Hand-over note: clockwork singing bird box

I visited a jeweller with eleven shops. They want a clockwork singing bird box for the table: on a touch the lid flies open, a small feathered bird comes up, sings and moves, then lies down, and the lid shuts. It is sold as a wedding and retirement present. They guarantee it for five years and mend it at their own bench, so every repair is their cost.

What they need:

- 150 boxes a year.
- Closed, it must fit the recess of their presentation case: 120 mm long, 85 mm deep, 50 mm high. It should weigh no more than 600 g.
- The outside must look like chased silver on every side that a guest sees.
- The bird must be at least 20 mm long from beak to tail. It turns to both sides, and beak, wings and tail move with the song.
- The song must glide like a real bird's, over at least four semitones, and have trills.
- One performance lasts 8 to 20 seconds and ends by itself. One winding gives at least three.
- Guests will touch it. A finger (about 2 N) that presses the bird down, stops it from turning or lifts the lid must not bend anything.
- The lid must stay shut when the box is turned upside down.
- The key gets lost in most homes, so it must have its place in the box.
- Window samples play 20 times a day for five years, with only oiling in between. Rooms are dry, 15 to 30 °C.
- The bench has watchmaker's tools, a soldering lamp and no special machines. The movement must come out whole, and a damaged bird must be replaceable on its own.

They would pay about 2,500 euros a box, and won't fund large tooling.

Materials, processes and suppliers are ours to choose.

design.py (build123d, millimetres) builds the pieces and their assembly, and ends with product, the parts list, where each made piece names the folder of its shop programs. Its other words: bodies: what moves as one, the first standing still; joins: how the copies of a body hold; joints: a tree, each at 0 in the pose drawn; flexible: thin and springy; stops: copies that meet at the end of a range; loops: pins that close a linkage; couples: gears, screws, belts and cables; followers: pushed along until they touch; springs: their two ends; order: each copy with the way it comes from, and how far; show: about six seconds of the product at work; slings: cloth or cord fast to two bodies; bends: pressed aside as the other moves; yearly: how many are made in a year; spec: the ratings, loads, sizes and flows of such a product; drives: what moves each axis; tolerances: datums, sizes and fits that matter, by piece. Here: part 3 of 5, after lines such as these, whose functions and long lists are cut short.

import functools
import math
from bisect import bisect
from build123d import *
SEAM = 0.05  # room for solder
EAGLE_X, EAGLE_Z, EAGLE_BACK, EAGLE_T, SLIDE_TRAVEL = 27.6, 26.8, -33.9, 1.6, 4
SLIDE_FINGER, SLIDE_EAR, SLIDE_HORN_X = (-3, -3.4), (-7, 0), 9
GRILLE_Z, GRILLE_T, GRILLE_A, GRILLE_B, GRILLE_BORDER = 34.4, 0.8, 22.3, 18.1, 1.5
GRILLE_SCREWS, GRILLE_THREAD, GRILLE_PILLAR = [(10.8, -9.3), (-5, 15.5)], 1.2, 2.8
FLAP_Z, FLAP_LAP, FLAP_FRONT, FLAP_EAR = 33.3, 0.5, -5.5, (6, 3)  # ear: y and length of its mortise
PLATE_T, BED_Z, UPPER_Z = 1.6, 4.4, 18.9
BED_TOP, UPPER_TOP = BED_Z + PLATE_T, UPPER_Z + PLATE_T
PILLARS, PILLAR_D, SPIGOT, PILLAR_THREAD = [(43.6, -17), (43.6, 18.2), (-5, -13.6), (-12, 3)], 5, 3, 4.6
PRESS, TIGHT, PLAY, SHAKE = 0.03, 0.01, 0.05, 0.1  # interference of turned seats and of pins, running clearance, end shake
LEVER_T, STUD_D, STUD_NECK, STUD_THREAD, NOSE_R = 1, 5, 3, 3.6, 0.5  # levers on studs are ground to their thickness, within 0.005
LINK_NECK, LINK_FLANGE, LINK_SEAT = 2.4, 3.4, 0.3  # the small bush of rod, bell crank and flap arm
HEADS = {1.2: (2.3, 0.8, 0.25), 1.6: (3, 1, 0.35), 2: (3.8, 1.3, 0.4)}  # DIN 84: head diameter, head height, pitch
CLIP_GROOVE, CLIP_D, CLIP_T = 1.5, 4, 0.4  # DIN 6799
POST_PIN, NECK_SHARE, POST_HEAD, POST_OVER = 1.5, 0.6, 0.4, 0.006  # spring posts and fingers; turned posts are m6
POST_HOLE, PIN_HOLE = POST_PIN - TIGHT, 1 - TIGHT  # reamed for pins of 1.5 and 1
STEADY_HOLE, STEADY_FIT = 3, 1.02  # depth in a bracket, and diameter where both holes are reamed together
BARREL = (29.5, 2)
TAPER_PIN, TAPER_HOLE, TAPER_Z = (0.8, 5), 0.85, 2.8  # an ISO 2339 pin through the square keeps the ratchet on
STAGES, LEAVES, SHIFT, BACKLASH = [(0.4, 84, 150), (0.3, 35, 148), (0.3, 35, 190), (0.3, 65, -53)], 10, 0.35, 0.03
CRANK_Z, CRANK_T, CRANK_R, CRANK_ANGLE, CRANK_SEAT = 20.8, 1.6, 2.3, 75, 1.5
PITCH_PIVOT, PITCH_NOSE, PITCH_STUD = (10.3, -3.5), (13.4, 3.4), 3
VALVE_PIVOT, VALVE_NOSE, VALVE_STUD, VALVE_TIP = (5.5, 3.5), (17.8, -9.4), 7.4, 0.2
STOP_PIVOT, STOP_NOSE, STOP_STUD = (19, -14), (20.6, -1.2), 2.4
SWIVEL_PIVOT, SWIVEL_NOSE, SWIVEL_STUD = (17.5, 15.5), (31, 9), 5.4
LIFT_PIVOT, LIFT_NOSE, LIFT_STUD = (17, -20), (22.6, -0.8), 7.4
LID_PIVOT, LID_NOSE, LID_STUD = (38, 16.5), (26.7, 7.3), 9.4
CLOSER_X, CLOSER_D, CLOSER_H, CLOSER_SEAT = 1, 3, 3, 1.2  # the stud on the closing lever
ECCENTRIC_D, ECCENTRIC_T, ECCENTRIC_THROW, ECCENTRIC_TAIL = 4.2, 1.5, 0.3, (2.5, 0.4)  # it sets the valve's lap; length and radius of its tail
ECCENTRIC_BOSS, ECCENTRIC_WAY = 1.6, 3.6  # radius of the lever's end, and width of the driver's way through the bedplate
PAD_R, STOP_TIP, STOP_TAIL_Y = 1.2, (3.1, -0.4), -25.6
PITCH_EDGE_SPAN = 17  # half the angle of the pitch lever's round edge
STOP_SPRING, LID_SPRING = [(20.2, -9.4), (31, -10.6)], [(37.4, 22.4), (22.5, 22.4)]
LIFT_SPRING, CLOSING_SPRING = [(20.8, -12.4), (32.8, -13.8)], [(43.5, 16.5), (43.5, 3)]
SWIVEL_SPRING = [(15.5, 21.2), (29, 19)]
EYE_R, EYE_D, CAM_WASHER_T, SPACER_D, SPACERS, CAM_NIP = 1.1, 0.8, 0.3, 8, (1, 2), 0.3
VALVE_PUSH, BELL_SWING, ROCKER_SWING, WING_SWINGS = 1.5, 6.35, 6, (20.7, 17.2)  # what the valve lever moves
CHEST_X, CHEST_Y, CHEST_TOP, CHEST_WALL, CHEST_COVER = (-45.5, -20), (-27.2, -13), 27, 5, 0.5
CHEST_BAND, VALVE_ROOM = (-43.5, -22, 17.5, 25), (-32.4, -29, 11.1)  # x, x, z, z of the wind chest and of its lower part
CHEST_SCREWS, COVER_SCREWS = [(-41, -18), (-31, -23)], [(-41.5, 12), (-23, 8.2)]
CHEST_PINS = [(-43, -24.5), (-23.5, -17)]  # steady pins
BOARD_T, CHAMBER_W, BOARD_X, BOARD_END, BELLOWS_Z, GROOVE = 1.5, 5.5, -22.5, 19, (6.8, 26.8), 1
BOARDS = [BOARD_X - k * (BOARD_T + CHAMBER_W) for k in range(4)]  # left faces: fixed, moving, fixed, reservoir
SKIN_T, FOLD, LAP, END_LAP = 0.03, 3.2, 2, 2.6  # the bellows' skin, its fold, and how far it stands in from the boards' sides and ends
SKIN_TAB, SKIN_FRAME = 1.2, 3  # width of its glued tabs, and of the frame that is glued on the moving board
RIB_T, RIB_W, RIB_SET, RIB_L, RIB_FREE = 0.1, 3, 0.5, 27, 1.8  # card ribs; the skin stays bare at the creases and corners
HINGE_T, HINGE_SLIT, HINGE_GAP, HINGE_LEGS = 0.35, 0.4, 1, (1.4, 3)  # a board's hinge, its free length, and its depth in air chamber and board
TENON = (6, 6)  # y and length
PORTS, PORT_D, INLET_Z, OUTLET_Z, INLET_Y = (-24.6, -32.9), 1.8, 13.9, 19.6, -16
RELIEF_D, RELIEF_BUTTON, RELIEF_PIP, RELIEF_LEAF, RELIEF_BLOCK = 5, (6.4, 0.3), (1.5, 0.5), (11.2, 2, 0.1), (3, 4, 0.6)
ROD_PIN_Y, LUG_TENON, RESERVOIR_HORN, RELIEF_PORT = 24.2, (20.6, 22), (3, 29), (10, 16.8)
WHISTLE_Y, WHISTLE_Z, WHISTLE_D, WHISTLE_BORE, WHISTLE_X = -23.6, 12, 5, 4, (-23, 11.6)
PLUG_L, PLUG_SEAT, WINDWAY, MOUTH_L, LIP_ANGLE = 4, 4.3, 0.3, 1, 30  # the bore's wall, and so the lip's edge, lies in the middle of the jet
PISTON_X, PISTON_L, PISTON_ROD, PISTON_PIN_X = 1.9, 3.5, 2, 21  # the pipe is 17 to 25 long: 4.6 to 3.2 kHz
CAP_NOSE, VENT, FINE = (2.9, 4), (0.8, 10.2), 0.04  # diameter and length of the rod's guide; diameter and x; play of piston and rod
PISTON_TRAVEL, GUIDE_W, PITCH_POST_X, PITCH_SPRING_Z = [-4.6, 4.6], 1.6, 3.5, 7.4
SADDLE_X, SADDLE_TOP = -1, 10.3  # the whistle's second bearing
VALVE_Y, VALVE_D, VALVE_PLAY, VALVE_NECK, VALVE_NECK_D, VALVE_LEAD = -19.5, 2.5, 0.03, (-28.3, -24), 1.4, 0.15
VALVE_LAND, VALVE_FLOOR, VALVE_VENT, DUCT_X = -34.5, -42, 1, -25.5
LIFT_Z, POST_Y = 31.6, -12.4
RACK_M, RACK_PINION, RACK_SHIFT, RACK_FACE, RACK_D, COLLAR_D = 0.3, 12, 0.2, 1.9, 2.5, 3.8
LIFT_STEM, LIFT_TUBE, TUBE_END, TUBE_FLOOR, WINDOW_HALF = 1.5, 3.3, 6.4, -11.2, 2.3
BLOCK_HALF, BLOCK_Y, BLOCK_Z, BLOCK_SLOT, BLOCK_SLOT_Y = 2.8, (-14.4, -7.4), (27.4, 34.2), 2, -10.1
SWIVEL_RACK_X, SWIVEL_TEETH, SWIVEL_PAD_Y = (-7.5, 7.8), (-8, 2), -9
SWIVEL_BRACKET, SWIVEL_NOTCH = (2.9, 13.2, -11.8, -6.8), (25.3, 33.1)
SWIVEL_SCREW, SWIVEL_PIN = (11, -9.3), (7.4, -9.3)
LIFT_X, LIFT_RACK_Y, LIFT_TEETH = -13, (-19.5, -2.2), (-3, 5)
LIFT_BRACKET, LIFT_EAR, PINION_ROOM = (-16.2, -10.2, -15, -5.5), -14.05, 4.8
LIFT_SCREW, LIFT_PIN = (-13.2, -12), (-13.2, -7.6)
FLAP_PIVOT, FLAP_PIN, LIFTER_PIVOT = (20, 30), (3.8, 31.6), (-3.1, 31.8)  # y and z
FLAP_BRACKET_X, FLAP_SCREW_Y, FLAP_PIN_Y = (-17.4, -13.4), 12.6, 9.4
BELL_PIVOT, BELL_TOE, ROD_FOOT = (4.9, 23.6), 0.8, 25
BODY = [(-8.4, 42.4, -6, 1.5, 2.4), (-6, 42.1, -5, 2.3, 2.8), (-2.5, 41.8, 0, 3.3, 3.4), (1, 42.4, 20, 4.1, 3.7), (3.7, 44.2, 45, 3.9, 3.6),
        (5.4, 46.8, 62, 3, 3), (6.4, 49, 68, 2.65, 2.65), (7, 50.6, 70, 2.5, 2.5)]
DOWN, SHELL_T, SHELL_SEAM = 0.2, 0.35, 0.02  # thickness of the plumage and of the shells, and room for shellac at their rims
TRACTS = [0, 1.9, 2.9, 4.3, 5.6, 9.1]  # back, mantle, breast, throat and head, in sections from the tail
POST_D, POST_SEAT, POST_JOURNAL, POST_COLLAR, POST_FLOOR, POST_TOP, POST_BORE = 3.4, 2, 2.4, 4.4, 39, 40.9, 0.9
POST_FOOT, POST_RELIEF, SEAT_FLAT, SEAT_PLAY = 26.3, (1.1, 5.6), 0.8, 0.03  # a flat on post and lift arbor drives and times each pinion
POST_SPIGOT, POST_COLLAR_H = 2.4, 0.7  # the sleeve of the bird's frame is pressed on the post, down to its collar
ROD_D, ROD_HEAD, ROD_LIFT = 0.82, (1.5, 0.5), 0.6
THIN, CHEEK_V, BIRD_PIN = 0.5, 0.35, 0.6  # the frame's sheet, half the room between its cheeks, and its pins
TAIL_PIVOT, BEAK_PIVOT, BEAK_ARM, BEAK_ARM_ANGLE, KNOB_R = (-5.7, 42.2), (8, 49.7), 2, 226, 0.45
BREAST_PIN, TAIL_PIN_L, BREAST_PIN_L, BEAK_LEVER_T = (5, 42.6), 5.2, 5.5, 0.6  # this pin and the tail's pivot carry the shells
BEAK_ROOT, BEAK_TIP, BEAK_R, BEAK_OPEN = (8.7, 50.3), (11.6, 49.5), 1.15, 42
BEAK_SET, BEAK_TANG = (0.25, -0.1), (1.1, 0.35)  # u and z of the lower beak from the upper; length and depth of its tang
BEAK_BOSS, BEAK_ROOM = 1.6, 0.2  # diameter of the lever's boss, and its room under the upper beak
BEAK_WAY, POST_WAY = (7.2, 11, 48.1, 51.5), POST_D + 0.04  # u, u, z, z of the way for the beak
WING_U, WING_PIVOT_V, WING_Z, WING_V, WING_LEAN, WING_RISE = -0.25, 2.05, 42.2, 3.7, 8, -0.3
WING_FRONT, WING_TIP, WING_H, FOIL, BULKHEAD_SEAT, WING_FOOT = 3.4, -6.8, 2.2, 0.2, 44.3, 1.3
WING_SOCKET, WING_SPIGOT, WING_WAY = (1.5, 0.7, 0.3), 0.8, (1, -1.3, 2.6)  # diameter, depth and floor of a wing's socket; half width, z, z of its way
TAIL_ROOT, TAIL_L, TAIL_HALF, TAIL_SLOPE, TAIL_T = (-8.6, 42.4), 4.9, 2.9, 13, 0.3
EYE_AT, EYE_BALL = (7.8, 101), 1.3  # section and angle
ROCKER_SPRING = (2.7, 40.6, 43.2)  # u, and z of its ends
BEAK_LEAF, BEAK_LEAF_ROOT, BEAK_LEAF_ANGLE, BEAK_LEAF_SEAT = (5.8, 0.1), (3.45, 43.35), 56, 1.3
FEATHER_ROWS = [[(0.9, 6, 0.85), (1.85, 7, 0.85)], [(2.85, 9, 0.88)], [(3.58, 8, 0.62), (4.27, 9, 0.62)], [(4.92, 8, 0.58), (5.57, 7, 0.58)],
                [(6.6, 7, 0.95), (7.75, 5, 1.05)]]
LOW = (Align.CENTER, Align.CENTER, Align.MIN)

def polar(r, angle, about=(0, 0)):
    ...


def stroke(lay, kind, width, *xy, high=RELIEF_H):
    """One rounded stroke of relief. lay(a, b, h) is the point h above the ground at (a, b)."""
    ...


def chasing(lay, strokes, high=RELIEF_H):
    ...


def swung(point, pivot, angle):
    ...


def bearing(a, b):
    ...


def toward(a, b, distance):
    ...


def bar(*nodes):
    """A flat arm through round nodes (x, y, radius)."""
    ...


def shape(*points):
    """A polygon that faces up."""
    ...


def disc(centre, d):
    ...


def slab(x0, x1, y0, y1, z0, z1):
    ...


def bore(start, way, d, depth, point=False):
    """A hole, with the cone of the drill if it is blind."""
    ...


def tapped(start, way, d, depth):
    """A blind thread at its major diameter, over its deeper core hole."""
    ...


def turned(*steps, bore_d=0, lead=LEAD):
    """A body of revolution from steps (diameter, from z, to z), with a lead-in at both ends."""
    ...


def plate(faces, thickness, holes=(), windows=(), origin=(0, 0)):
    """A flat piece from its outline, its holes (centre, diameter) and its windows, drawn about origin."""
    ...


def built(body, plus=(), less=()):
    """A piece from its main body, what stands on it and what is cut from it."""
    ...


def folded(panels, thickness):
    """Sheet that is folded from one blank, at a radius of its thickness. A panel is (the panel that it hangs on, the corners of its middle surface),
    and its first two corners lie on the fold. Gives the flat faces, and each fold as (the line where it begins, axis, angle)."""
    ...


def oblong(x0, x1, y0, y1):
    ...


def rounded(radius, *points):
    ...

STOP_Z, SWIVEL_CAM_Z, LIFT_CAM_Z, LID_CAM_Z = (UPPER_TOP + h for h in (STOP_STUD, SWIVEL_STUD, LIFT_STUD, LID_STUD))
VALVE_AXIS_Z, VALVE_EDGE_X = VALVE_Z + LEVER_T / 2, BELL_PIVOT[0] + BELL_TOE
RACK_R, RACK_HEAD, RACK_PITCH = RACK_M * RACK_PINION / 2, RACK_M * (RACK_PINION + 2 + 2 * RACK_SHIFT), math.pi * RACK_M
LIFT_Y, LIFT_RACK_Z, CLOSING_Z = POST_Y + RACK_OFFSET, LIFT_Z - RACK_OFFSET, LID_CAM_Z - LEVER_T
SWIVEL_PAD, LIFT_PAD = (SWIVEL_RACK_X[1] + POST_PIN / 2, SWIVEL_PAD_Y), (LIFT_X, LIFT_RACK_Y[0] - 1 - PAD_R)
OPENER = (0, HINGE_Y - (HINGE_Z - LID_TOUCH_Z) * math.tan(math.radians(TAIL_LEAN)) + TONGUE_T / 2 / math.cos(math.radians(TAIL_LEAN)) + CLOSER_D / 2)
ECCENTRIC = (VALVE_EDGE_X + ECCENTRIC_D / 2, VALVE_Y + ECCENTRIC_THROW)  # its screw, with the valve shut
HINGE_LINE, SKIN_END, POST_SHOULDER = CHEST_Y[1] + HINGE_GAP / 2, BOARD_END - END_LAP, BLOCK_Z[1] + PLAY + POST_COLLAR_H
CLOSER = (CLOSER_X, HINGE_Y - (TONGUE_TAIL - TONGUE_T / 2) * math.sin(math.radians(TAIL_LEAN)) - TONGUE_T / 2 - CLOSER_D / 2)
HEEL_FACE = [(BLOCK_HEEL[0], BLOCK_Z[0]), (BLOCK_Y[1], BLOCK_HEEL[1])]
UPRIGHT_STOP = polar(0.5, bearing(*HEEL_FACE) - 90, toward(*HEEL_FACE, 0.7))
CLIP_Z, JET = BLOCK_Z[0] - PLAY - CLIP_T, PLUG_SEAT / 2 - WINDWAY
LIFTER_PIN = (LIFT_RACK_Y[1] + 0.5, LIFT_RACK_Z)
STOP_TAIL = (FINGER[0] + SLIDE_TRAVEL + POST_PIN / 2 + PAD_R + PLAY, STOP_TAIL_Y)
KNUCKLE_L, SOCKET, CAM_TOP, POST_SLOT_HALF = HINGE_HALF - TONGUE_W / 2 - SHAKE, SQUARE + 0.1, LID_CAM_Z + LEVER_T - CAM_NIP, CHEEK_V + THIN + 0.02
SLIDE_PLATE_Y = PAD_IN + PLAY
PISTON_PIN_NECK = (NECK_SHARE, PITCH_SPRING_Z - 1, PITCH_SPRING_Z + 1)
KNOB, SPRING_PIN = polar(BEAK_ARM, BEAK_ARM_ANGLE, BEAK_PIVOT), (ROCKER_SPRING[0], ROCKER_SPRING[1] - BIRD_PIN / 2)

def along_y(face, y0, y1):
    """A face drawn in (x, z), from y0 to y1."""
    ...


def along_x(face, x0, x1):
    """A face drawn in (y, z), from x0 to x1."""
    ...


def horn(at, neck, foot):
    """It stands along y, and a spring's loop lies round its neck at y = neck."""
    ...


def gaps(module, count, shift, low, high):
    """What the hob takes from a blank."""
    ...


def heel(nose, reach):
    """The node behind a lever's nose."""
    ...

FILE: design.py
def lever(pivot, arms, *holes, more=()):
    faces = [disc(pivot, STUD_D), *(link for arm in arms for link in bar(*arm)), *more]
    return plate(faces, LEVER_T, [(pivot, STUD_NECK), *holes], origin=pivot)


def make_pitch_lever():
    """Its round edge is struck from a point abreast of the pivot on the piston's axis, and so pushes the pin along that axis, within 3 degrees."""
    centre = (PITCH_PIVOT[0], WHISTLE_Y)
    outer = PISTON_PIN_X - (1 - PLAY) / 2 - centre[0]
    rim = (disc(centre, 2 * outer) - disc(centre, 2 * outer - 4)) & shape(centre, *(polar(2 * outer, a, centre) for a in (-PITCH_EDGE_SPAN, PITCH_EDGE_SPAN)))
    arms = [[(*PITCH_PIVOT, 1.5), heel(PITCH_NOSE, 2.6), (*PITCH_NOSE, NOSE_R)],
            [(*PITCH_PIVOT, 1.8), (11.6, -12, 1.4), (*polar(outer - 1.1, PITCH_EDGE_SPAN, centre), 1.05)]]
    return lever(PITCH_PIVOT, arms, more=[rim])


def make_valve_lever():
    """Its nose is fine enough for the notches of the trills."""
    x, tip = VALVE_EDGE_X + 1.3, toward(VALVE_NOSE, BARREL, NOSE_R - VALVE_TIP)
    arms = [[(*VALVE_PIVOT, 1.8), (x, -4, 1.3), (x, -14, 1.3), (*ECCENTRIC, ECCENTRIC_BOSS)], [(x, -5, 1.2), heel(VALVE_NOSE, 3), (*tip, VALVE_TIP)]]
    return lever(VALVE_PIVOT, arms, (ECCENTRIC, 1.7))

def make_valve_eccentric():
    """It pushes the air valve. It is turned by its tail until the trills sound clean, and a screw from below clamps it on its lever."""
    length, tip = ECCENTRIC_TAIL
    return plate([disc((0, -ECCENTRIC_THROW), ECCENTRIC_D), *bar((0, 0, 1.2), (length, 0, tip))], ECCENTRIC_T, [((0, 0), 1.6)])


def make_stop_lever():
    """The governor's lug meets its tip nearly in line with the pivot, and can't throw it out."""
    arms = [[(*STOP_PIVOT, 1.8), heel(STOP_NOSE, 3), (*STOP_NOSE, NOSE_R)], [(18, -4.2, 1.2), (4, -4, 1), (1.6, -2.1, 0.8), (*STOP_TIP, NOSE_R)],
            [(*STOP_PIVOT, 1.8), (STOP_TAIL[0] + 1.2, -20.5, 1.2), (*STOP_TAIL, PAD_R)], [(18.8, -9.4, 1.2), (*STOP_SPRING[0], EYE_R)]]
    return lever(STOP_PIVOT, arms, (STOP_SPRING[0], EYE_D))


def make_swivel_lever():
    """Its spring turns the bird against the rack's, and gives if the bird is held; its cam draws it back."""
    arms = [[(*SWIVEL_PIVOT, 1.7), (15.6, 9, 1.2), (15.3, 2, 1), (14.2, -4.6, 1), (*SWIVEL_PAD, 1.6)],
            [(*SWIVEL_PIVOT, 1.7), (27, 14.6, 1.2), heel(SWIVEL_NOSE, 3), (*SWIVEL_NOSE, NOSE_R)], [(*SWIVEL_PIVOT, 1.6), (*SWIVEL_SPRING[0], EYE_R)]]
    return lever(SWIVEL_PIVOT, arms, (SWIVEL_PAD, POST_HOLE), (SWIVEL_SPRING[0], EYE_D))


def make_lift_lever():
    """Its spring raises the bird against the rack's, and gives if the bird is pushed down; its cam draws it back."""
    arms = [[(*LIFT_PIVOT, 2), (19.3, -8, 1.4), (19.4, -1.8, 1), (*LIFT_NOSE, NOSE_R)], [(18.6, LIFT_SPRING[0][1], EYE_R), (*LIFT_SPRING[0], EYE_R)],
            [(*LIFT_PIVOT, 2), (-7, -22.6, 1.3), (*LIFT_PAD, PAD_R)]]
    return lever(LIFT_PIVOT, arms, (LIFT_SPRING[0], EYE_D))


def make_lid_lever():
    """Its spring opens the lid against the closing lever's, and its cam draws it back."""
    arms = [[(*LID_PIVOT, 2), (27, 14.8, 1.5), (*OPENER, 1.15)], [(21.6, 14.8, 1.2), (*LID_NOSE, NOSE_R)], [(*LID_PIVOT, 1.6), (*LID_SPRING[0], EYE_R)]]
    return lever(LID_PIVOT, arms, (LID_SPRING[0], EYE_D), (OPENER, CLOSER_SEAT), more=[disc(OPENER, CLOSER_D - 2 * PLAY)])


def make_closing_lever():
    """Its stud stays on the front of the tongue's tail all the way to the lid's stop. It shuts the lid, and swings aside if the lid is lifted by hand."""
    arms = [[(*LID_PIVOT, 2), (27, 14.6, 1.4), (CLOSER[0] + 4, CLOSER[1] - 0.6, 1.1), (*CLOSER, 1.15)], [(*LID_PIVOT, EYE_R), (*CLOSING_SPRING[0], EYE_R)]]
    return lever(LID_PIVOT, arms, (CLOSING_SPRING[0], EYE_D), (CLOSER, CLOSER_SEAT))


def make_tail_stud(height):
    """It is pressed into a lever, and bears on the tongue's tail."""
    return built(turned((CLOSER_SEAT + 2 * TIGHT, -LEVER_T, 0), (CLOSER_D, 0, height)))


def make_bell_crank():
    """In (x, z): the valve lever pushes its toe, and its pad lifts the bird's push rod."""
    x, z = BELL_PIVOT
    faces = [disc(BELL_PIVOT, 3.8), *bar((x - 0.3, z, 1), (x - 0.3, VALVE_AXIS_Z + 2, 0.7), (x, VALVE_AXIS_Z, BELL_TOE)),
             *bar((x, z, 1), (0.9, ROD_FOOT - 1, 0.7)), *bar((0.9, ROD_FOOT - 0.7, 0.7), (-0.9, ROD_FOOT - 0.7, 0.7))]
    return plate(faces, LEVER_T, [(BELL_PIVOT, LINK_NECK)], origin=BELL_PIVOT)


# ================================================================ bellows and whistle
def chest_pocket():
    (x0, x1, z0, z1), (u0, u1, low) = CHEST_BAND, VALVE_ROOM
    return rounded(1.6, (x0, z0), (u0, z0), (u0, low), (u1, low), (u1, z0), (x1, z0), (x1, z1), (x0, z1))


def chest_holes():
    """The air chamber's drillings, as (start, way, diameter, depth)."""
    right, (front, back) = CHEST_X[1], CHEST_Y
    return [((right, WHISTLE_Y, WHISTLE_Z), (-1, 0, 0), 3.2, right - DUCT_X + 0.4), ((DUCT_X, front, 13.3), (0, 1, 0), 2.8, VALVE_Y - front + 0.3),
            ((right, INLET_Y, INLET_Z), (-1, 0, 0), 2.2, right - PORTS[1] + 1.2),
            *(((x, back, INLET_Z), (0, -1, 0), PORT_D, back - INLET_Y) for x in PORTS),
            *(((x, back, OUTLET_Z), (0, -1, 0), PORT_D, CHEST_WALL + 0.3) for x in PORTS),
            ((BOARDS[2] - CHAMBER_W / 2 + 0.6, back, OUTLET_Z), (0, -1, 0), 3, CHEST_WALL + 0.3),
            ((CHEST_X[0], VALVE_Y, VALVE_AXIS_Z), (1, 0, 0), VALVE_VENT, VALVE_FLOOR - CHEST_X[0])]


def make_air_chamber():
    (left, right), (front, back) = CHEST_X, CHEST_Y
    with BuildPart() as chamber:
        add(slab(left, right, front, back, BED_TOP, CHEST_TOP))
        add(along_y(chest_pocket(), front, back - CHEST_WALL), mode=Mode.SUBTRACT)
        for x in BOARDS[::2]:
            add(slab(x - 0.03, x + BOARD_T + 0.03, back - GROOVE, back, BED_TOP, CHEST_TOP), mode=Mode.SUBTRACT)
        for x in BOARDS[1::2]:
            add(slab(x + (BOARD_T - HINGE_SLIT) / 2, x + (BOARD_T + HINGE_SLIT) / 2, back - HINGE_LEGS[0], back, BED_TOP, CHEST_TOP), mode=Mode.SUBTRACT)
        for hole in chest_holes():
            add(bore(*hole, True), mode=Mode.SUBTRACT)
        add(bore((right, WHISTLE_Y, WHISTLE_Z), (-1, 0, 0), WHISTLE_D + SEAM, right - WHISTLE_X[0], True), mode=Mode.SUBTRACT)
        add(bore((right, VALVE_Y, VALVE_AXIS_Z), (-1, 0, 0), VALVE_D, right - VALVE_FLOOR, True), mode=Mode.SUBTRACT)
        for x, y in CHEST_SCREWS:
            add(tapped((x, y, BED_TOP), (0, 0, 1), 2, 3.2), mode=Mode.SUBTRACT)
        for x, y in CHEST_PINS:
            add(bore((x, y, BED_TOP), (0, 0, 1), STEADY_FIT, STEADY_HOLE, True), mode=Mode.SUBTRACT)
        for x, z in COVER_SCREWS:
            add(tapped((x, front, z), (0, 1, 0), 1.6, 3.2), mode=Mode.SUBTRACT)
    return chamber.part


def make_chamber_cover():
    (left, right), low = CHEST_X, BED_TOP + 0.2
    return plate([rounded(0.8, (left, low), (right, low), (right, CHEST_TOP), (left, CHEST_TOP))], CHEST_COVER, [(p, 1.7) for p in COVER_SCREWS])


def board(front, more, holes=()):
    """A bellows board, in (y, z)."""
    return plate([oblong(front, BOARD_END, *BELLOWS_Z), *more], BOARD_T, windows=[disc(*hole) for hole in holes])


def board_horn():
    return horn(*RESERVOIR_HORN, BELLOWS_Z[1] - 1)


def make_fixed_board(horned=False):
    y, length = TENON
    return board(CHEST_Y[1] - GROOVE, [oblong(y - length / 2, y + length / 2, BED_Z, BELLOWS_Z[0] + 1)] + [board_horn()] * horned)


def hinged_board(more, holes=()):
    """Its front edge is slit for the hinge."""
    front = CHEST_Y[1] + HINGE_GAP
    return built(board(front, more, holes), less=[slab(front, front + HINGE_LEGS[1], *BELLOWS_Z, (BOARD_T - HINGE_SLIT) / 2, (BOARD_T + HINGE_SLIT) / 2)])


def make_moving_board():
    return hinged_board([oblong(BOARD_END - 1, LUG_TENON[1] + 0.6, 16, CRANK_Z), oblong(*LUG_TENON, CRANK_Z - 1, CRANK_Z + CRANK_T)])


def make_reservoir_board():
    return hinged_board([board_horn()], [(RELIEF_PORT, RELIEF_D)])


def make_board_lug():
    half, (front, back) = BOARD_T / 2 + SEAM, LUG_TENON
    outline = rounded(0.8, (-2.2, BOARD_END + 0.2), (2.2, BOARD_END + 0.2), (2.2, ROD_PIN_Y + 2.2), (-2.2, ROD_PIN_Y + 2.2))
    return plate([outline], CRANK_T, [((0, ROD_PIN_Y), 1.6)], [oblong(-half, half, front - SEAM, back + SEAM)], (0, ROD_PIN_Y))


def in_chamber(x, y, z=0):
    """A point of a chamber, from the face of its moving board and from its middle height."""
    return Vector(x, y, sum(BELLOWS_Z) / 2 + z)


SKIN_FACES, SKIN_HALF = (SKIN_T / 2, CHAMBER_W - SKIN_T / 2), (BELLOWS_Z[1] - BELLOWS_Z[0]) / 2 - LAP


def skin_panels():
    """The frame on the moving board with its tab on the air chamber, the end, and the two sides."""
    (near, far), half, front, over = SKIN_FACES, CHAMBER_W / 2, CHEST_Y[1] + SKIN_T / 2, 2 * SKIN_T  # the sides' tabs lie over the end
    upright = lambda x, y, inset: [in_chamber(x, y, side * (SKIN_HALF - inset)) for side in (1, -1)]
    ridge = upright(half, SKIN_END + FOLD, FOLD + over)
    panels = [(None, upright(near, front, 0) + upright(near, SKIN_END + over, 0)[::-1]),
              (0, upright(near, front, 2 * over) + upright(near + SKIN_TAB, front, 2 * over + SKIN_TAB * FOLD / half)[::-1]),
              (0, upright(near, SKIN_END, over) + ridge[::-1]), (2, ridge + upright(far, SKIN_END, over)[::-1]),
              (3, upright(far, SKIN_END, over) + upright(far, SKIN_END + LAP, over)[::-1])]
    for side in (1, -1):
        first, out = len(panels), Vector(0, 0, side)
        edges = [[in_chamber(x, y, side * SKIN_HALF) for y in (front, SKIN_END + over)] for x in SKIN_FACES]
        valley = [in_chamber(half, y, side * (SKIN_HALF - FOLD)) for y in (front, SKIN_END + FOLD + over)]
        panels += [(0, edges[0] + valley[::-1]), (first, valley + edges[1][::-1]), (first + 1, edges[1] + [p + out * LAP for p in edges[1][::-1]])]
        for k, (a, b) in enumerate(edges, first):
            panels += [(k, [a, valley[0], a + Vector(0.9 * (half - a.X), 0, 0)]),
                       (k, [b, valley[1], *(b + (valley[1] - b) * share - out * SKIN_TAB for share in (0.8, 0.1))])]
    return panels


def skin_window():
    """In (y, z)."""
    middle, half = sum(BELLOWS_Z) / 2, SKIN_HALF - SKIN_FRAME
    return oblong(CHEST_Y[1] + HINGE_GAP + SKIN_FRAME, SKIN_END - SKIN_FRAME, middle - half, middle + half)


def make_bellows_skin():
    """One blank, with its sides folded in and its end folded out, so that its middle crease keeps its length all through the stroke.
    It is glued on with its chamber wide open, and so is never stretched; the glue of its laps also shuts the corners of its folds."""
    faces, folds = folded(skin_panels(), SKIN_T)
    with BuildPart() as bellows:
        for face in faces:
            extrude(face, SKIN_T / 2, both=True)
        for (a, b), axis, angle in folds:
            half = axis.direction.cross(axis.position - a).cross(axis.direction).normalized() * SKIN_T / 2
            revolve(Face(Wire.make_polygon([a - half, b - half, b + half, a + half])), axis, angle)
        add(along_x(skin_window(), 0, SKIN_T), mode=Mode.SUBTRACT)
    return bellows.part


def make_side_rib():
    """Ribs keep the folds from blowing out."""
    return plate([oblong(-RIB_L / 2, RIB_L / 2, RIB_SET, RIB_SET + RIB_W)], RIB_T)


def make_end_rib():
    half = lambda y: SKIN_HALF - RIB_FREE - y * FOLD / math.hypot(CHAMBER_W / 2, FOLD)
    side = [(half(y), y) for y in (RIB_SET, RIB_SET + RIB_W)]
    return plate([shape(*side, *((-x, y) for x, y in side[::-1]))], RIB_T)


def make_skin_hinge():
    """A strip of leather, which is let into slits in the air chamber and in a board's edge."""
    return plate([oblong(CHEST_Y[1] - HINGE_LEGS[0] + SHAKE, CHEST_Y[1] + HINGE_GAP + HINGE_LEGS[1] - SHAKE, *BELLOWS_Z)], HINGE_T)


def make_flap_valve(width, length, thickness):
    """It covers its port at the origin, and is glued along its far edge."""
    return plate([disc((0, 0), width), oblong(-width / 2, width / 2, 0, length - width / 2)], thickness)


def make_relief_button():
    (d, high), (pip, rise) = RELIEF_BUTTON, RELIEF_PIP
    return built(turned((d, 0, high), (pip, high, high + rise), lead=0))


def make_relief_block():
    length, width, thickness = RELIEF_BLOCK
    return plate([rounded(0.5, (0, -width / 2), (length, -width / 2), (length, width / 2), (0, width / 2))], thickness)


def make_relief_spring():
    """From the button's pip to the block. It is drawn 0.4 into the pip, which is its preload."""
    length, width, thickness = RELIEF_LEAF
    return plate(bar((0, 0, width / 2), (length + RELIEF_BLOCK[0] - width / 2, 0, width / 2)), thickness)


def whistle_blank():
    return turned((WHISTLE_D, 0, WHISTLE_X[1] - WHISTLE_X[0]), bore_d=WHISTLE_BORE).cut(bore((0, 0, 0), (0, 0, 1), PLUG_SEAT, PLUG_L + 0.4))


def mouth_root():
    """The bottom of the square notch whose one face is the lip's bevel, and whose other ends the windway; as (x, z)."""
    edge, roof = (WHISTLE_BORE / 2, PLUG_L + MOUTH_L), (PLUG_SEAT / 2, PLUG_L)
    return polar(-math.dist(edge, roof) * math.cos(math.radians(bearing(roof, edge) - 90 + LIP_ANGLE)), 90 - LIP_ANGLE, edge)


def make_whistle_tube():
    """Along z, with its mouth toward +x. The bevel runs out into the bore in a knife edge."""
    root = mouth_root()
    mouth = shape(root, polar(4, 90 - LIP_ANGLE, root), polar(4, -LIP_ANGLE, root))
    return built(whistle_blank(), less=[along_y(mouth, -5, 5), bore((0, 0, VENT[1] - WHISTLE_X[0]), (1, 0, 0), VENT[0], WHISTLE_D)])


def saddle_blank():
    return turned((SPIGOT + PRESS, BED_Z, BED_TOP), (PILLAR_D, BED_TOP, SADDLE_TOP))


def make_whistle_saddle():
    """It is pressed in with its seat along the plate. The whistle is shellacked here and in the air chamber once that is screwed on."""
    return built(saddle_blank(), less=[bore((-PILLAR_D, 0, WHISTLE_Z), (1, 0, 0), WHISTLE_D + SEAM, 2 * PILLAR_D)])


def plug_blank():
    return turned((PLUG_SEAT - SEAM, 0, PLUG_L), lead=0)


def make_whistle_plug():
    return built(plug_blank(), less=[slab(JET, 5, -5, 5, -1, PLUG_L + 1)])


def make_whistle_cap():
    nose, length = CAP_NOSE
    return built(turned((WHISTLE_BORE + 2 * TIGHT, -0.8, 0), (WHISTLE_D, 0, 1), (nose, 1, length), bore_d=PISTON_ROD))


def piston_blank():
    return turned((WHISTLE_BORE - FINE, 0, PISTON_L), (PISTON_ROD - FINE, PISTON_L, PISTON_PIN_X - PISTON_X + 1.6))


def make_piston():
    return built(piston_blank(), less=[bore((-3, 0, PISTON_PIN_X - PISTON_X), (1, 0, 0), PIN_HOLE, 6)])


def make_piston_pin():
    """Only its top is tight in the rod; the rest slips through."""
    _, low, high = PISTON_PIN_NECK
    rod = WHISTLE_Z - PISTON_ROD / 2
    return built(turned((1 - PLAY, low - 2, low), PISTON_PIN_NECK, (1 - PLAY, high, rod), (1 + POST_OVER, rod, rod + PISTON_ROD)))


def spool_blank():
    (low, high), d = VALVE_NECK, VALVE_D - VALVE_PLAY
    return turned((1.6, VALVE_LAND - 2.5, VALVE_LAND), (d, VALVE_LAND, low), (VALVE_NECK_D, low, high), (d, high, VALVE_EDGE_X))


def make_air_valve():
    """A spool: its neck joins the wind chest to the whistle when it is pushed in. Its land stays guided in the bore beyond the chest."""
    with BuildPart() as spool:
        add(spool_blank())
        chamfer(spool.edges().filter_by(GeomType.CIRCLE).filter_by_position(Axis.Z, VALVE_NECK[0] - 0.01, VALVE_NECK[0] + 0.01).sort_by(SortBy.RADIUS)[-1], VALVE_LEAD)
    return spool.part


# ================================================================ lift and swivel
def swivel_rack_blank():
    return turned((RACK_D - PLAY, *SWIVEL_RACK_X))


def lift_rack_blank():
    """Along z, measured from its pinion."""
    low, high = (y - LIFT_Y for y in LIFT_RACK_Y)
    return turned((COLLAR_D, low - 1, low), (RACK_D - PLAY, low, high))


def rack_gaps(span):
    """Tooth spaces on the +x side, with a tooth at z = 0."""
    line, flank = RACK_D / 2 - RACK_M, math.tan(math.radians(20))
    half = lambda x: RACK_PITCH / 4 + BACKLASH / 2 + (x - line) * flank
    root, out = line - 1.25 * RACK_M, line + 1.5 * RACK_M
    middles = [(k + 0.5) * RACK_PITCH for k in range(*span)]
    return [along_y(shape((root, z - half(root)), (out, z - half(out)), (out, z + half(out)), (root, z + half(root))), -3, 3) for z in middles]


def make_swivel_rack():
    return built(swivel_rack_blank(), less=rack_gaps(SWIVEL_TEETH))


def make_lift_rack():
    return built(lift_rack_blank(), less=rack_gaps(LIFT_TEETH))


def rack_pinion_blank():
    return turned((RACK_HEAD, 0, RACK_FACE), lead=0)


def pinion_seat():
    """A round hole with a flat, which lies under a gap."""
    return Rot(0, 0, -180 / RACK_PINION) * (disc((0, 0), POST_SEAT) - oblong(-2, -SEAT_FLAT, -2, 2)).face()


def make_rack_pinion():
    return built(rack_pinion_blank(), less=[gaps(RACK_M, RACK_PINION, RACK_SHIFT, 0, RACK_FACE), Solid.extrude(pinion_seat(), (0, 0, RACK_FACE))])


def make_swivel_bracket():
    (left, right, front, back), (low, high) = SWIVEL_BRACKET, SWIVEL_NOTCH
    profile = oblong(left, right, UPPER_TOP, GRILLE_Z) - rounded(1.6, (TUBE_END, low), (right + 3, low), (right + 3, high), (TUBE_END, high))
    return built(along_y(profile.face(), front, back), less=[
        bore((left, LIFT_Y, LIFT_Z), (1, 0, 0), LIFT_TUBE + PLAY, 5.2, True), bore((*GRILLE_SCREWS[0], high - 0.5), (0, 0, 1), GRILLE_THREAD, 6),
        bore((*SWIVEL_SCREW, UPPER_TOP), (0, 0, 1), 2, 5), bore((*SWIVEL_PIN, UPPER_TOP), (0, 0, 1), 1 + PLAY, STEADY_HOLE, True),
        bore((BELL_PIVOT[0], front, BELL_PIVOT[1]), (0, 1, 0), 1.6, 6), bore((left, *UPRIGHT_STOP), (1, 0, 0), PIN_HOLE, 5)])


def make_lift_bracket():
    """Its top also bears the left half of the grille."""
    left, right, front, back = LIFT_BRACKET
    y, z = LIFTER_PIVOT
    profile = oblong(front, y + 1.7, UPPER_TOP, GRILLE_Z) - rounded(1.5, (back, UPPER_Z - 2), (9, UPPER_Z - 2), (9, z - 1.6), (back, z - 1.6))
    return built(along_x(profile.face(), left, right), less=[
        bore((left, y, z), (1, 0, 0), 1.6, right - left), bore((LIFT_X, front, LIFT_RACK_Z), (0, 1, 0), RACK_D, 14),
        bore((left, LIFT_Y, LIFT_Z), (1, 0, 0), LIFT_STEM + PLAY, 3),
        bore((LIFT_EAR, LIFT_Y, LIFT_Z), (1, 0, 0), PINION_ROOM, 6), tapped((*LIFT_SCREW, UPPER_TOP), (0, 0, 1), 2, 3.2),
        bore((*LIFT_PIN, UPPER_TOP), (0, 0, 1), 1 + PLAY, STEADY_HOLE, True)])


def make_flap_bracket():
    (y, z), x = FLAP_PIVOT, sum(FLAP_BRACKET_X) / 2
    profile = shape((7.8, UPPER_TOP), (15.2, UPPER_TOP), (15.2, 24.6), (y + 1.8, z - 1.6), (y + 1.8, z + 1.8), (y - 1.6, z + 1.8), (12, 27), (7.8, 25))
    return built(along_x(profile, *FLAP_BRACKET_X), less=[
        bore((FLAP_BRACKET_X[0], y, z), (1, 0, 0), 1.6, 5), tapped((x, FLAP_SCREW_Y, UPPER_TOP), (0, 0, 1), 2, 3.2),
        bore((x, FLAP_PIN_Y, UPPER_TOP), (0, 0, 1), 1 + PLAY, STEADY_HOLE, True)])


def make_post_block():
    (front, back), (low, high) = BLOCK_Y, BLOCK_Z
    return built(along_x(shape((front, low), *HEEL_FACE, (back, high), (front, high)), -BLOCK_HALF, BLOCK_HALF), less=[
        bore((0, POST_Y, BLOCK_Z[0]), (0, 0, 1), POST_SEAT, 4), bore((0, POST_Y, LIFT_Z), (0, 0, 1), POST_JOURNAL, 4),
        bore((-BLOCK_HALF, LIFT_Y, LIFT_Z), (1, 0, 0), LIFT_TUBE + PLAY, 6), slab(-3, 3, -20, BLOCK_SLOT_Y, LIFT_Z - BLOCK_SLOT / 2, LIFT_Z + BLOCK_SLOT / 2)])


def lift_arbor_blank():
    """Along z, measured from the post. The flat floor of its bore seats the swivel spring."""
    collar, shoulder = LIFT_EAR + PLAY, LIFT_X + RACK_FACE / 2
    body = turned((LIFT_STEM, LIFT_BRACKET[0], collar), (POST_SEAT - SEAT_PLAY, collar, shoulder), (LIFT_TUBE, shoulder, TUBE_END))
    return body.cut(bore((0, 0, TUBE_END), (0, 0, -1), RACK_D, TUBE_END - TUBE_FLOOR))


def make_lift_arbor():
    window = slab(-3, BLOCK_SLOT_Y - LIFT_Y, -3, 3, -WINDOW_HALF, WINDOW_HALF)  # for the swivel pinion
    return built(lift_arbor_blank(), less=[window, slab(-3, SEAT_PLAY / 2 - SEAT_FLAT, -3, 3, LIFT_BRACKET[0], LIFT_X + RACK_FACE / 2)])


def make_flap_lifter():
    """In (y, z): the lift rack pushes one of its pins, and the other raises the flap."""
    faces = [disc(LIFTER_PIVOT, 3.8), *bar((*LIFTER_PIVOT, 1.3), (*FLAP_PIN, 1.1)), *bar((*LIFTER_PIVOT, 1.3), (*LIFTER_PIN, 1.1))]
    return plate(faces, LEVER_T, [(LIFTER_PIVOT, LINK_NECK), (FLAP_PIN, PIN_HOLE), (LIFTER_PIN, PIN_HOLE)], origin=LIFTER_PIVOT)


def make_flap_arm():
    """In (y, z): it lies on the lifter's pin."""
    (y, length), low = FLAP_EAR, FLAP_PIN[1] + 0.5
    faces = [disc(FLAP_PIVOT, 4.2), *bar((*FLAP_PIVOT, 1.3), (13, 31, 1.1), (y + length, FLAP_Z - 1.2, 1.1)), oblong(0, y + length, low, FLAP_Z),
             shape((y, low), (y + length, 31.2), (y + length, low + 1)), oblong(y - length / 2, y + length / 2, low, FLAP_Z + GRILLE_T - 0.1)]
    return plate(faces, LEVER_T, [(FLAP_PIVOT, LINK_NECK)], origin=FLAP_PIVOT)


# ================================================================ bird
def body_row(s):
    """The section at s, counted from the tail; past the last one the crown closes as a quarter circle."""
    last = len(BODY) - 1
    if s > last:
        u, z, slope, high, wide = BODY[-1]
        turn = math.radians((s - last) * 40)
        return (*polar(high * math.sin(turn), slope, (u, z)), slope, high * math.cos(turn), wide * math.cos(turn))
    k = max(min(int(s), last - 1), 0)
    t, b, c = s - k, BODY[k], BODY[k + 1]
    a = BODY[k - 1] if k else [2 * p - q for p, q in zip(b, c)]
    d = BODY[k + 2] if k + 2 <= last else [2 * q - p for p, q in zip(b[:3], c[:3])] + list(b[3:])
    return tuple(q + t * (r - p + t * (2 * p - 5 * q + 4 * r - w + t * (3 * (q - r) + w - p))) / 2 for p, q, r, w in zip(a, b, c, d))


def skin(s, angle, out=0):
    """The point of the body at s and at an angle from the back (0) over the left side to the belly (180), out from the plumage."""
    u, z, slope, high, wide = body_row(s)
    crown = math.radians(max(s - len(BODY) + 1, 0) * 40)
    u, z = polar(out * math.sin(crown), slope, (u, z))
    u, z = polar((high + out * math.cos(crown)) * math.cos(math.radians(angle)), slope + 90, (u, z))
    return Vector(u, (wide + out * math.cos(crown)) * math.sin(math.radians(angle)), z)


EYE = skin(*EYE_AT, -DOWN)
EYE_LOOK = skin(*EYE_AT, 1 - DOWN) - EYE


def half_girth(s, out):
    """The left half of a section, with a little draft at the back and the belly."""
    ways = [(skin(s, a + 6, out) - skin(s, a, out)) * 3.75 for a in (0, 174)]
    return Edge.make_spline([skin(s, 22.5 * i, out) for i in range(9)], ways, parameters=list(range(9)), scale=False)


def layer(outer, inner, start=0, end=TRACTS[-1]):
    """A layer of the body's left half between two sections and two depths."""
    count = max(4, round(3 * (end - start)))
    rows = [start + (end - start) * k / count for k in range(count + 1)]
    faces = [Shell.make_loft([Wire([half_girth(s, out)]) for s in rows]).face() for out in (outer, inner)]
    rims = [Face.make_surface_from_curves(a, b) for a, b in zip(*(face.edges() for face in faces))]
    return Solid(Shell(faces + rims)).fix()


def wing_arm_u(side):
    return WING_U + side * (THIN + PLAY)


def wing_way(side):
    u, (half, low, high) = wing_arm_u(side), WING_WAY
    return [(u - half, WING_Z + low), (u + half, WING_Z + low), (u + half, WING_Z + high), (u - half, WING_Z + high)]


def body_openings(side):
    """Ways for the post, the beak and this side's wing arm."""
    return [bore((0, 0, 36), (0, 0, 1), POST_WAY, 4.4), along_y(oblong(*BEAK_WAY), -BEAK_R, BEAK_R), along_y(shape(*wing_way(side)), 1.5, 6)]


def make_body_shell(side):
    with BuildPart() as shell:
        add(layer(-DOWN, -DOWN - SHELL_T))
        split(bisect_by=Plane.XZ.offset(-SHELL_SEAM), keep=Keep.BOTTOM)
        for opening in body_openings(side) + [bore((u, 0, z), (0, 1, 0), BIRD_PIN + PLAY, 6) for u, z in (TAIL_PIVOT, BREAST_PIN)]:
            add(opening, mode=Mode.SUBTRACT)
        if side < 0:
            mirror(about=Plane.XZ, mode=Mode.REPLACE)
    return shell.part


def make_plumage(tract, side):
    """One tract of feathers, laid in rows toward the tail."""
    start, end = TRACTS[tract:tract + 2]
    feathers = []
    for row, (s, count, length) in enumerate(FEATHER_ROWS[tract]):
        girth = (body_row(s)[3] + body_row(s)[4]) / 2
        for k in range(count):
            angle = 180 * (k + 0.5) / count
            root = skin(s - length / 2, angle)
            if (abs(root.X) < 2.6 and root.Y < 2.7 and root.Z < 40) or (root.X > 7.2 and root.Y < 1.8 and 46.8 < root.Z < 52.2):
                continue
            if (-4.5 < root.X < 2.8 and root.Y > 3 and 40.4 < root.Z < 45) or (root - EYE).length < 1.3:
                continue
            lay = lambda a, b, h, s=s, angle=angle, length=length: skin(s - a * length / 2, angle + math.degrees(b / girth), h)
            feathers.append(stroke(lay, "leaf", 0.8 * math.pi * girth / count, 0, 0, 1, 0, 2, 0, high=0.3))
    with BuildPart() as plumage:
        add(layer(0, 0.02 - DOWN, start, end))
        add(feathers)
        for opening in body_openings(side) + [bore(EYE - EYE_LOOK, EYE_LOOK, EYE_BALL + 0.05, 3)]:
            add(opening, mode=Mode.SUBTRACT)
        if side < 0:
            mirror(about=Plane.XZ, mode=Mode.REPLACE)
    return plumage.part

def make_eye():
    """A glass bead with a flat back."""
    return built(Solid.make_sphere(EYE_BALL / 2), less=[slab(-1, 1, -1, 1, -1, 0)])


def clip_groove():
    return CLIP_GROOVE, CLIP_Z - PLAY, CLIP_Z + CLIP_T


def post_blank():
    groove, seat, high, neck = clip_groove(), POST_SEAT - SEAT_PLAY, LIFT_Z + RACK_FACE / 2, BLOCK_Z[1] + PLAY
    return turned((seat, POST_FOOT, groove[1]), groove, (seat, groove[2], high), (POST_JOURNAL - PLAY, high, neck), (POST_COLLAR, neck, POST_SHOULDER),
                  (POST_SPIGOT + 2 * TIGHT, POST_SHOULDER, POST_FLOOR), bore_d=POST_BORE).cut(bore((0, 0, POST_FLOOR), (0, 0, -1), *POST_RELIEF, True))


def make_post():
    """It drops through block and pinion, and a clip keeps it there."""
    flat = slab(-3, SEAT_PLAY / 2 - SEAT_FLAT, -3, 3, POST_FOOT, LIFT_Z + RACK_FACE / 2)
    return built(post_blank(), less=[flat])


def sleeve_blank():
    return turned((POST_D, POST_SHOULDER, POST_TOP), bore_d=POST_SPIGOT)


def make_post_sleeve():
    """The cheeks are soldered in its slot."""
    return built(sleeve_blank(), less=[slab(-3, 3, -POST_SLOT_HALF, POST_SLOT_HALF, POST_FLOOR, POST_TOP)])


def make_push_rod():
    return built(turned((ROD_D, ROD_FOOT, POST_FLOOR), (ROD_HEAD[0], POST_FLOOR, POST_FLOOR + ROD_HEAD[1])))


def make_cheek():
    """One side of the bird's frame, in (u, z)."""
    u, low, high = ROCKER_SPRING
    outline = shape((-1.6, POST_FLOOR), (1.6, POST_FLOOR), (1.7, 39.6), (3.4, 39.7), (5.6, 42.2), (7.2, 46.4), (7.6, 48.6), (8.5, 49.2), (8.6, 50.6),
                    (8, 51.3), (6.6, 51.3), (5.6, 49), (3.2, 46.4), (0.6, 44.9), (-1.2, 44.6), (-5.7, 43), (-6.5, 42.6), (-6.5, 41.8), (-5.7, 41.4), (-1.6, 40))
    windows = [oblong(-0.85, 0.85, POST_FLOOR - 1, POST_FLOOR + ROD_HEAD[1] + ROD_LIFT + 0.2), oblong(WING_U - 0.95, WING_U + 0.95, WING_Z - 0.55, WING_Z + 1.75),
               oblong(WING_U - THIN / 2 - 0.03, WING_U + THIN / 2 + 0.03, BULKHEAD_SEAT, 46), shape((-4.4, 41.8), (-2, 41), (-2, 43.2), (-4.4, 42.6)),
               shape((u - 0.9, low + 0.3), (u + 0.9, low + 0.3), (4.2, 43.4), (5.8, 45), (6.2, 47.4), (u - 0.9, high + 1))]
    return plate([outline], THIN, [(p, BIRD_PIN - TIGHT) for p in (TAIL_PIVOT, BREAST_PIN, BEAK_PIVOT, SPRING_PIN)], windows)


def make_bulkhead():
    """It straddles the cheeks and carries the wings' pins, in (v, z)."""
    inner = CHEEK_V + THIN + 0.03
    outline = shape((-2.75, 41.4), (2.75, 41.4), (2.75, 43), (1.2, 44.9), (-1.2, 44.9), (-2.75, 43))
    return plate([outline], THIN, [((s * WING_PIVOT_V, WING_Z), BIRD_PIN - TIGHT) for s in (-1, 1)], [oblong(-inner, inner, 40, BULKHEAD_SEAT)])


def make_wing_pin():
    return built(turned((BIRD_PIN, 0, 2 * THIN + SHAKE), (1.1, 2 * THIN + SHAKE, 2 * THIN + 0.4), lead=0))


def make_wing_arm():
    """It is pivoted on the far side, and the rocker lifts it where it crosses the middle. Its foot is let into the wing's socket."""
    reach = WING_PIVOT_V + WING_V
    foot = oblong(reach - WING_SOCKET[1] - SHAKE, reach, WING_RISE - WING_FOOT / 2, WING_RISE + WING_FOOT / 2)
    return plate([disc((0, 0), 1.4), oblong(0, reach, -0.35, 0.35), foot], THIN, [((0, 0), BIRD_PIN + 0.1)])


def make_wing_socket():
    """A slotted stud, which is soldered into the bare wing. The walls of its slot bear the wing, and shellac only keeps it on."""
    (d, deep, floor), half = WING_SOCKET, THIN / 2 + 0.02
    return built(turned((d, -deep, floor), (WING_SPIGOT - SEAT_PLAY, floor, floor + FOIL), lead=0), less=[Rot(0, WING_LEAN, 0) * slab(-half, half, -2, 2, -2, 0)])


def make_rocker():
    """The rocking lever, in (u, z): it carries the tail, lifts the wings' arms, and its finger shuts the beak."""
    u, _, high = ROCKER_SPRING
    seat = [BEAK_LEAF_ROOT, polar(BEAK_LEAF_SEAT, BEAK_LEAF_ANGLE, BEAK_LEAF_ROOT)]
    floor, way = WING_Z - 0.35, bearing(TAIL_PIVOT, BEAK_PIVOT)
    finger = polar(KNOB_R + 0.35, way + 90, KNOB)
    faces = [disc(TAIL_PIVOT, 1.6), *bar((TAIL_ROOT[0] - 1.4, TAIL_ROOT[1] + 0.2, 0.3), (*TAIL_PIVOT, 0.4), (WING_U - 1.7, floor - 0.4, 0.4)),
             oblong(WING_U - 1.7, WING_U + 1.7, floor - 0.8, floor), *bar((0, floor - 0.5, 0.45), (-0.1, POST_FLOOR + ROD_HEAD[1] + 0.4, 0.4)),
             *bar((WING_U + 1.7, floor - 0.4, 0.4), (WING_U + 1.9, high, 0.4), (u, high + 0.7, 0.7), (4.9, 46.7, 0.45), (*polar(-0.6, way, finger), 0.35)),
             *bar((*polar(-0.6, way, finger), 0.35), (*polar(0.3, way, finger), 0.35)),
             shape(*seat, *(polar(0.6, BEAK_LEAF_ANGLE + 90, p) for p in seat[::-1]))]
    return plate(faces, THIN, [(TAIL_PIVOT, BIRD_PIN + 0.1), ((u, high + 0.7), 0.5)], origin=TAIL_PIVOT)


def make_beak_spring():
    """A leaf on the rocker that opens the beak. It is drawn 0.3 into the knob of the beak's lever, which is its preload."""
    length, thickness = BEAK_LEAF
    return plate([oblong(0, length, -THIN / 2, THIN / 2)], thickness)


def beak_half(side):
    """Half a cone, above or below the gape."""
    way = Vector(BEAK_TIP[0] - BEAK_ROOT[0], 0, BEAK_TIP[1] - BEAK_ROOT[1])
    at = Plane((BEAK_ROOT[0], 0, BEAK_ROOT[1]), x_dir=(0, side, 0), z_dir=way)
    return Solid.make_cone(BEAK_R - 0.1 if side > 0 else BEAK_R - 0.25, 0.3, way.length - (0 if side > 0 else 0.3), at, 180)


def make_upper_beak():
    """Its tang is glued between the cheeks, and is hollowed to leave the boss of the beak's lever free."""
    tang = shape((6.9, 50.5), (8.7, 50.45), (9, 50.5), (8.9, 51.3), (6.9, 51.3))
    hollow = along_y(disc(BEAK_PIVOT, BEAK_BOSS + 2 * BEAK_ROOM), -CHEEK_V, CHEEK_V)
    return built(beak_half(1), [along_y(tang, 0.02 - CHEEK_V, CHEEK_V - 0.02)], [hollow])


def beak_tang(play=0):
    """The end of the beak's lever, which is let into the lower beak from the gape."""
    length, deep = BEAK_TANG
    at = Pos(BEAK_ROOT[0] + BEAK_SET[0], BEAK_ROOT[1] + BEAK_SET[1]) * Rot(0, 0, bearing(BEAK_ROOT, BEAK_TIP))
    return at * oblong(-0.6, length + play, -deep - play, 10 * play)


def make_beak_lever():
    faces = [disc(BEAK_PIVOT, BEAK_BOSS), disc(KNOB, 2 * KNOB_R), *bar((*KNOB, 0.3), (*BEAK_PIVOT, 0.32)), beak_tang()]
    return plate(faces, BEAK_LEVER_T, [(BEAK_PIVOT, BIRD_PIN + 0.03)], origin=BEAK_PIVOT)


def make_lower_beak():
    slot = BEAK_LEVER_T / 2 + 0.02
    return built(Pos(BEAK_SET[0], 0, BEAK_SET[1]) * beak_half(-1), less=[along_y(beak_tang(0.02), -slot, slot)])


def wing_outline(front, tip, high):
    return bar((front - high, 0, high), (tip + 0.5, 0, 0.5))[0]


def make_wing(side):
    """Foil, with a hole for its socket abreast of its arm."""
    return plate([wing_outline(WING_FRONT, WING_TIP, WING_H)], FOIL, [((wing_arm_u(side) - WING_U, 0), WING_SPIGOT)])


def feather_tuft(ground, feathers):
    """Feathers on their quills, which lie on z = 0."""
    return built(Solid.extrude(ground, (0, 0, 0.2)), [chasing(lambda x, y, h: (x, y, 0.2 + h), feathers, 0.4)])


def make_wing_coverts():
    ground = wing_outline(WING_FRONT, WING_TIP, WING_H) & oblong(-2.4, 9, -5, 5)
    rows = [("leaf", 1, 1, y, -0.6, y * 0.95, -2.3, y * 0.85) for y in (-1.5, -0.5, 0.5, 1.5)]
    rows += [("leaf", 1, 3, y * 0.6, 2.1, y * 0.9, 1.1, y) for y in (-1.2, 0, 1.2)]
    return feather_tuft(ground.face(), rows)


def make_flight_feathers():
    ground = wing_outline(WING_FRONT, WING_TIP, WING_H) & oblong(-9, -2.45, -5, 5)
    return feather_tuft(ground.face(), [("leaf", 0.75, -2.6, y, -4, y * 0.8, -6.5 + 1.3 * abs(y), y * 0.6) for y in (-0.85, 0, 0.85)])


def tail_outline():
    return rounded(0.5, (0, -2.2), (0, 2.2), (0.5 - TAIL_L, TAIL_HALF), (-TAIL_L, 0), (0.5 - TAIL_L, -TAIL_HALF))


def make_tail():
    return plate([tail_outline()], TAIL_T, windows=[oblong(-1.75, 1, -THIN / 2 - 0.02, THIN / 2 + 0.02)])


def make_tail_feathers():
    ground = tail_outline() - oblong(-1.75, 1, -THIN / 2 - 0.02, THIN / 2 + 0.02)
    fan = [("leaf", 0.95, -0.3 - 1.7 * (y == 0), y * 0.6, -2.8, y * 0.85, 0.3 + 0.2 * abs(y) - TAIL_L, y) for y in (-2.2, -1.1, 0, 1.1, 2.2)]
    return feather_tuft(ground.face(), fan)


# ================================================================ standard parts and springs
@functools.cache
def make_screw(d, length):
    """DIN 84 slotted cheese head."""
    head, high, pitch = HEADS[d]
    with BuildPart() as screw:
        Cylinder(head / 2, high, align=LOW)
        fillet(screw.edges().group_by(Axis.Z)[-1], 0.2)
        with Locations((0, 0, high)):
            Box(2 * head, d / 4, high, mode=Mode.SUBTRACT)
        Cylinder(d / 2, length, align=(Align.CENTER, Align.CENTER, Align.MAX))
        chamfer(screw.edges().group_by(Axis.Z)[0], pitch / 2)
    return screw.part


@functools.cache
def make_pin(d, length):
    """An ISO 2338 pin, or a length of pivot wire."""
    return built(turned((d, 0, length), lead=d / 10))


def make_taper_pin():
    """ISO 2339, 1 in 50, about its middle."""
    d, length = TAPER_PIN
    return built(Solid.make_cone(d / 2, (d + length / 50) / 2, length, Plane.XY.offset(-length / 2)))


def make_clip():
    """DIN 6799 retaining washer, open toward +y."""
    mouth = shape((-0.64, 0), (0.64, 0), (0.64, 0.6), (1, CLIP_D / 2), (-1, CLIP_D / 2), (-0.64, 0.6))
    return plate([disc((0, 0), CLIP_D)], CLIP_T, [((0, 0), CLIP_GROOVE)], [mouth])


def make_spring(name):
    wire, outer, *_, start, end = SPRINGS[name]
    return built(turned((outer, 0, math.dist(start[1], end[1])), bore_d=outer - 2 * wire, lead=0))


def lever_spring(body, eye, post, z):
    """The ends of a spring that is hooked in a lever's eye and round a post."""
    return ("case", (*toward(post, eye, NECK_SHARE * POST_PIN / 2), z + LEVER_T / 2)), (body, (*toward(eye, post, EYE_R), z + LEVER_T / 2))


ROCKER_HOOK = swung(ROCKER_SPRING[::2], TAIL_PIVOT, ROCKER_SWING)
# Coil springs, as (wire, outside diameter, coils, free length, ends, one end, other end)
# A tension spring's lengths are counted between the near faces of what its loops go round
SPRINGS = {
    "Lift spring": (0.4, 2.4, 15, 8.3, "hooks", *lever_spring("lift lever", *LIFT_SPRING, LIFT_CAM_Z)),  # 38 N mm on its lever
    "Rack spring": (0.2, 3.2, 8, 10, "closed", ("case", (LIFT_X, LIFT_BRACKET[2], LIFT_RACK_Z)), ("lift rack", (LIFT_X, LIFT_RACK_Y[0], LIFT_RACK_Z))),
    "Swivel spring": (0.15, 2.35, 15, 14.3, "closed", ("lift", (TUBE_FLOOR, LIFT_Y, LIFT_Z)), ("swivel rack", (SWIVEL_RACK_X[0], LIFT_Y, LIFT_Z))),
    "Swivel lever spring": (0.35, 2.4, 19, 8.8, "hooks", *lever_spring("swivel lever", *SWIVEL_SPRING, SWIVEL_CAM_Z)),  # 0.1 N at the tail of a held bird
    "Valve spring": (0.2, 2.3, 14, 11, "closed", ("case", (VALVE_FLOOR, VALVE_Y, VALVE_AXIS_Z)), ("air valve", (VALVE_LAND - VALVE_PUSH, VALVE_Y, VALVE_AXIS_Z))),
    "Pitch spring": (0.15, 1.8, 36, 8.5, "hooks", ("case", (PITCH_POST_X + NECK_SHARE * POST_PIN / 2, WHISTLE_Y, PITCH_SPRING_Z)),
                     ("piston", (PISTON_PIN_X - NECK_SHARE / 2, WHISTLE_Y, PITCH_SPRING_Z))),
    "Stop spring": (0.2, 2, 16, 7, "hooks", *lever_spring("stop lever", *STOP_SPRING, STOP_Z)),
    "Lid spring": (0.45, 2.8, 18, 10.8, "hooks", *lever_spring("lid lever", *LID_SPRING, LID_CAM_Z)),  # 27 N mm open, 43 shut
    "Closing spring": (0.25, 2.2, 16, 6.2, "hooks", *lever_spring("closing lever", *CLOSING_SPRING, CLOSING_Z)),  # 10 N mm open, 8 shut
    "Slide spring": (0.25, 2.2, 18, 8, "hooks", ("case", (SLIDE_HORN_X, SLIDE_PLATE_Y + LEVER_T / 2, EAGLE_Z)),
                     ("slide", (EAGLE_X + SLIDE_EAR[0] - EYE_R, SLIDE_PLATE_Y + LEVER_T / 2, EAGLE_Z))),
    "Reservoir spring": (0.18, 2.5, 40, 8.7, "hooks", ("case", (BOARDS[0], *RESERVOIR_HORN)), ("reservoir", (BOARDS[3] + BOARD_T, *RESERVOIR_HORN))),
    "Rocker spring": (0.07, 0.65, 15, 1.9, "hooks", ("bird", (ROCKER_SPRING[0], POST_Y, ROCKER_SPRING[1])), ("rocker", (ROCKER_HOOK[0], POST_Y, ROCKER_HOOK[1]))),
}


# ================================================================ placing
def up(point, z, turn=0):
    return Pos(*point, z) * Rot(0, 0, turn)


def down(point, z):
    return Pos(*point, z) * Rot(180, 0, 0)


def forward(x, y, z):
    """Drawn in (x, z), and thick toward the front."""
    return Pos(x, y, z) * Rot(90, 0, 0)


def rightward(x, y, z):
    """Drawn in (y, z), and thick toward the right."""
    return Pos(x, y, z) * Plane.YZ.location


def leftward(x, y, z):
    return Pos(x, y, z) * Rot(0, 0, 180) * Plane.YZ.location


def hooked(name):
    *_, (_, start), (_, end) = SPRINGS[name]
    return Plane(start, z_dir=Vector(end) - Vector(start)).location


def meshing(stage, wheel_turn):
    """The turn of a pinion whose gap takes the tooth of its wheel."""
    _, count, way = STAGES[stage]
    return way + 180 + 180 / LEAVES - (wheel_turn - way) * count / LEAVES


def on_bird(u, v, z):
    return u, POST_Y + v, z


def swing(at, axis, angle):
    return Pos(at) * Location((0, 0, 0), axis, angle) * Pos(-Vector(at))
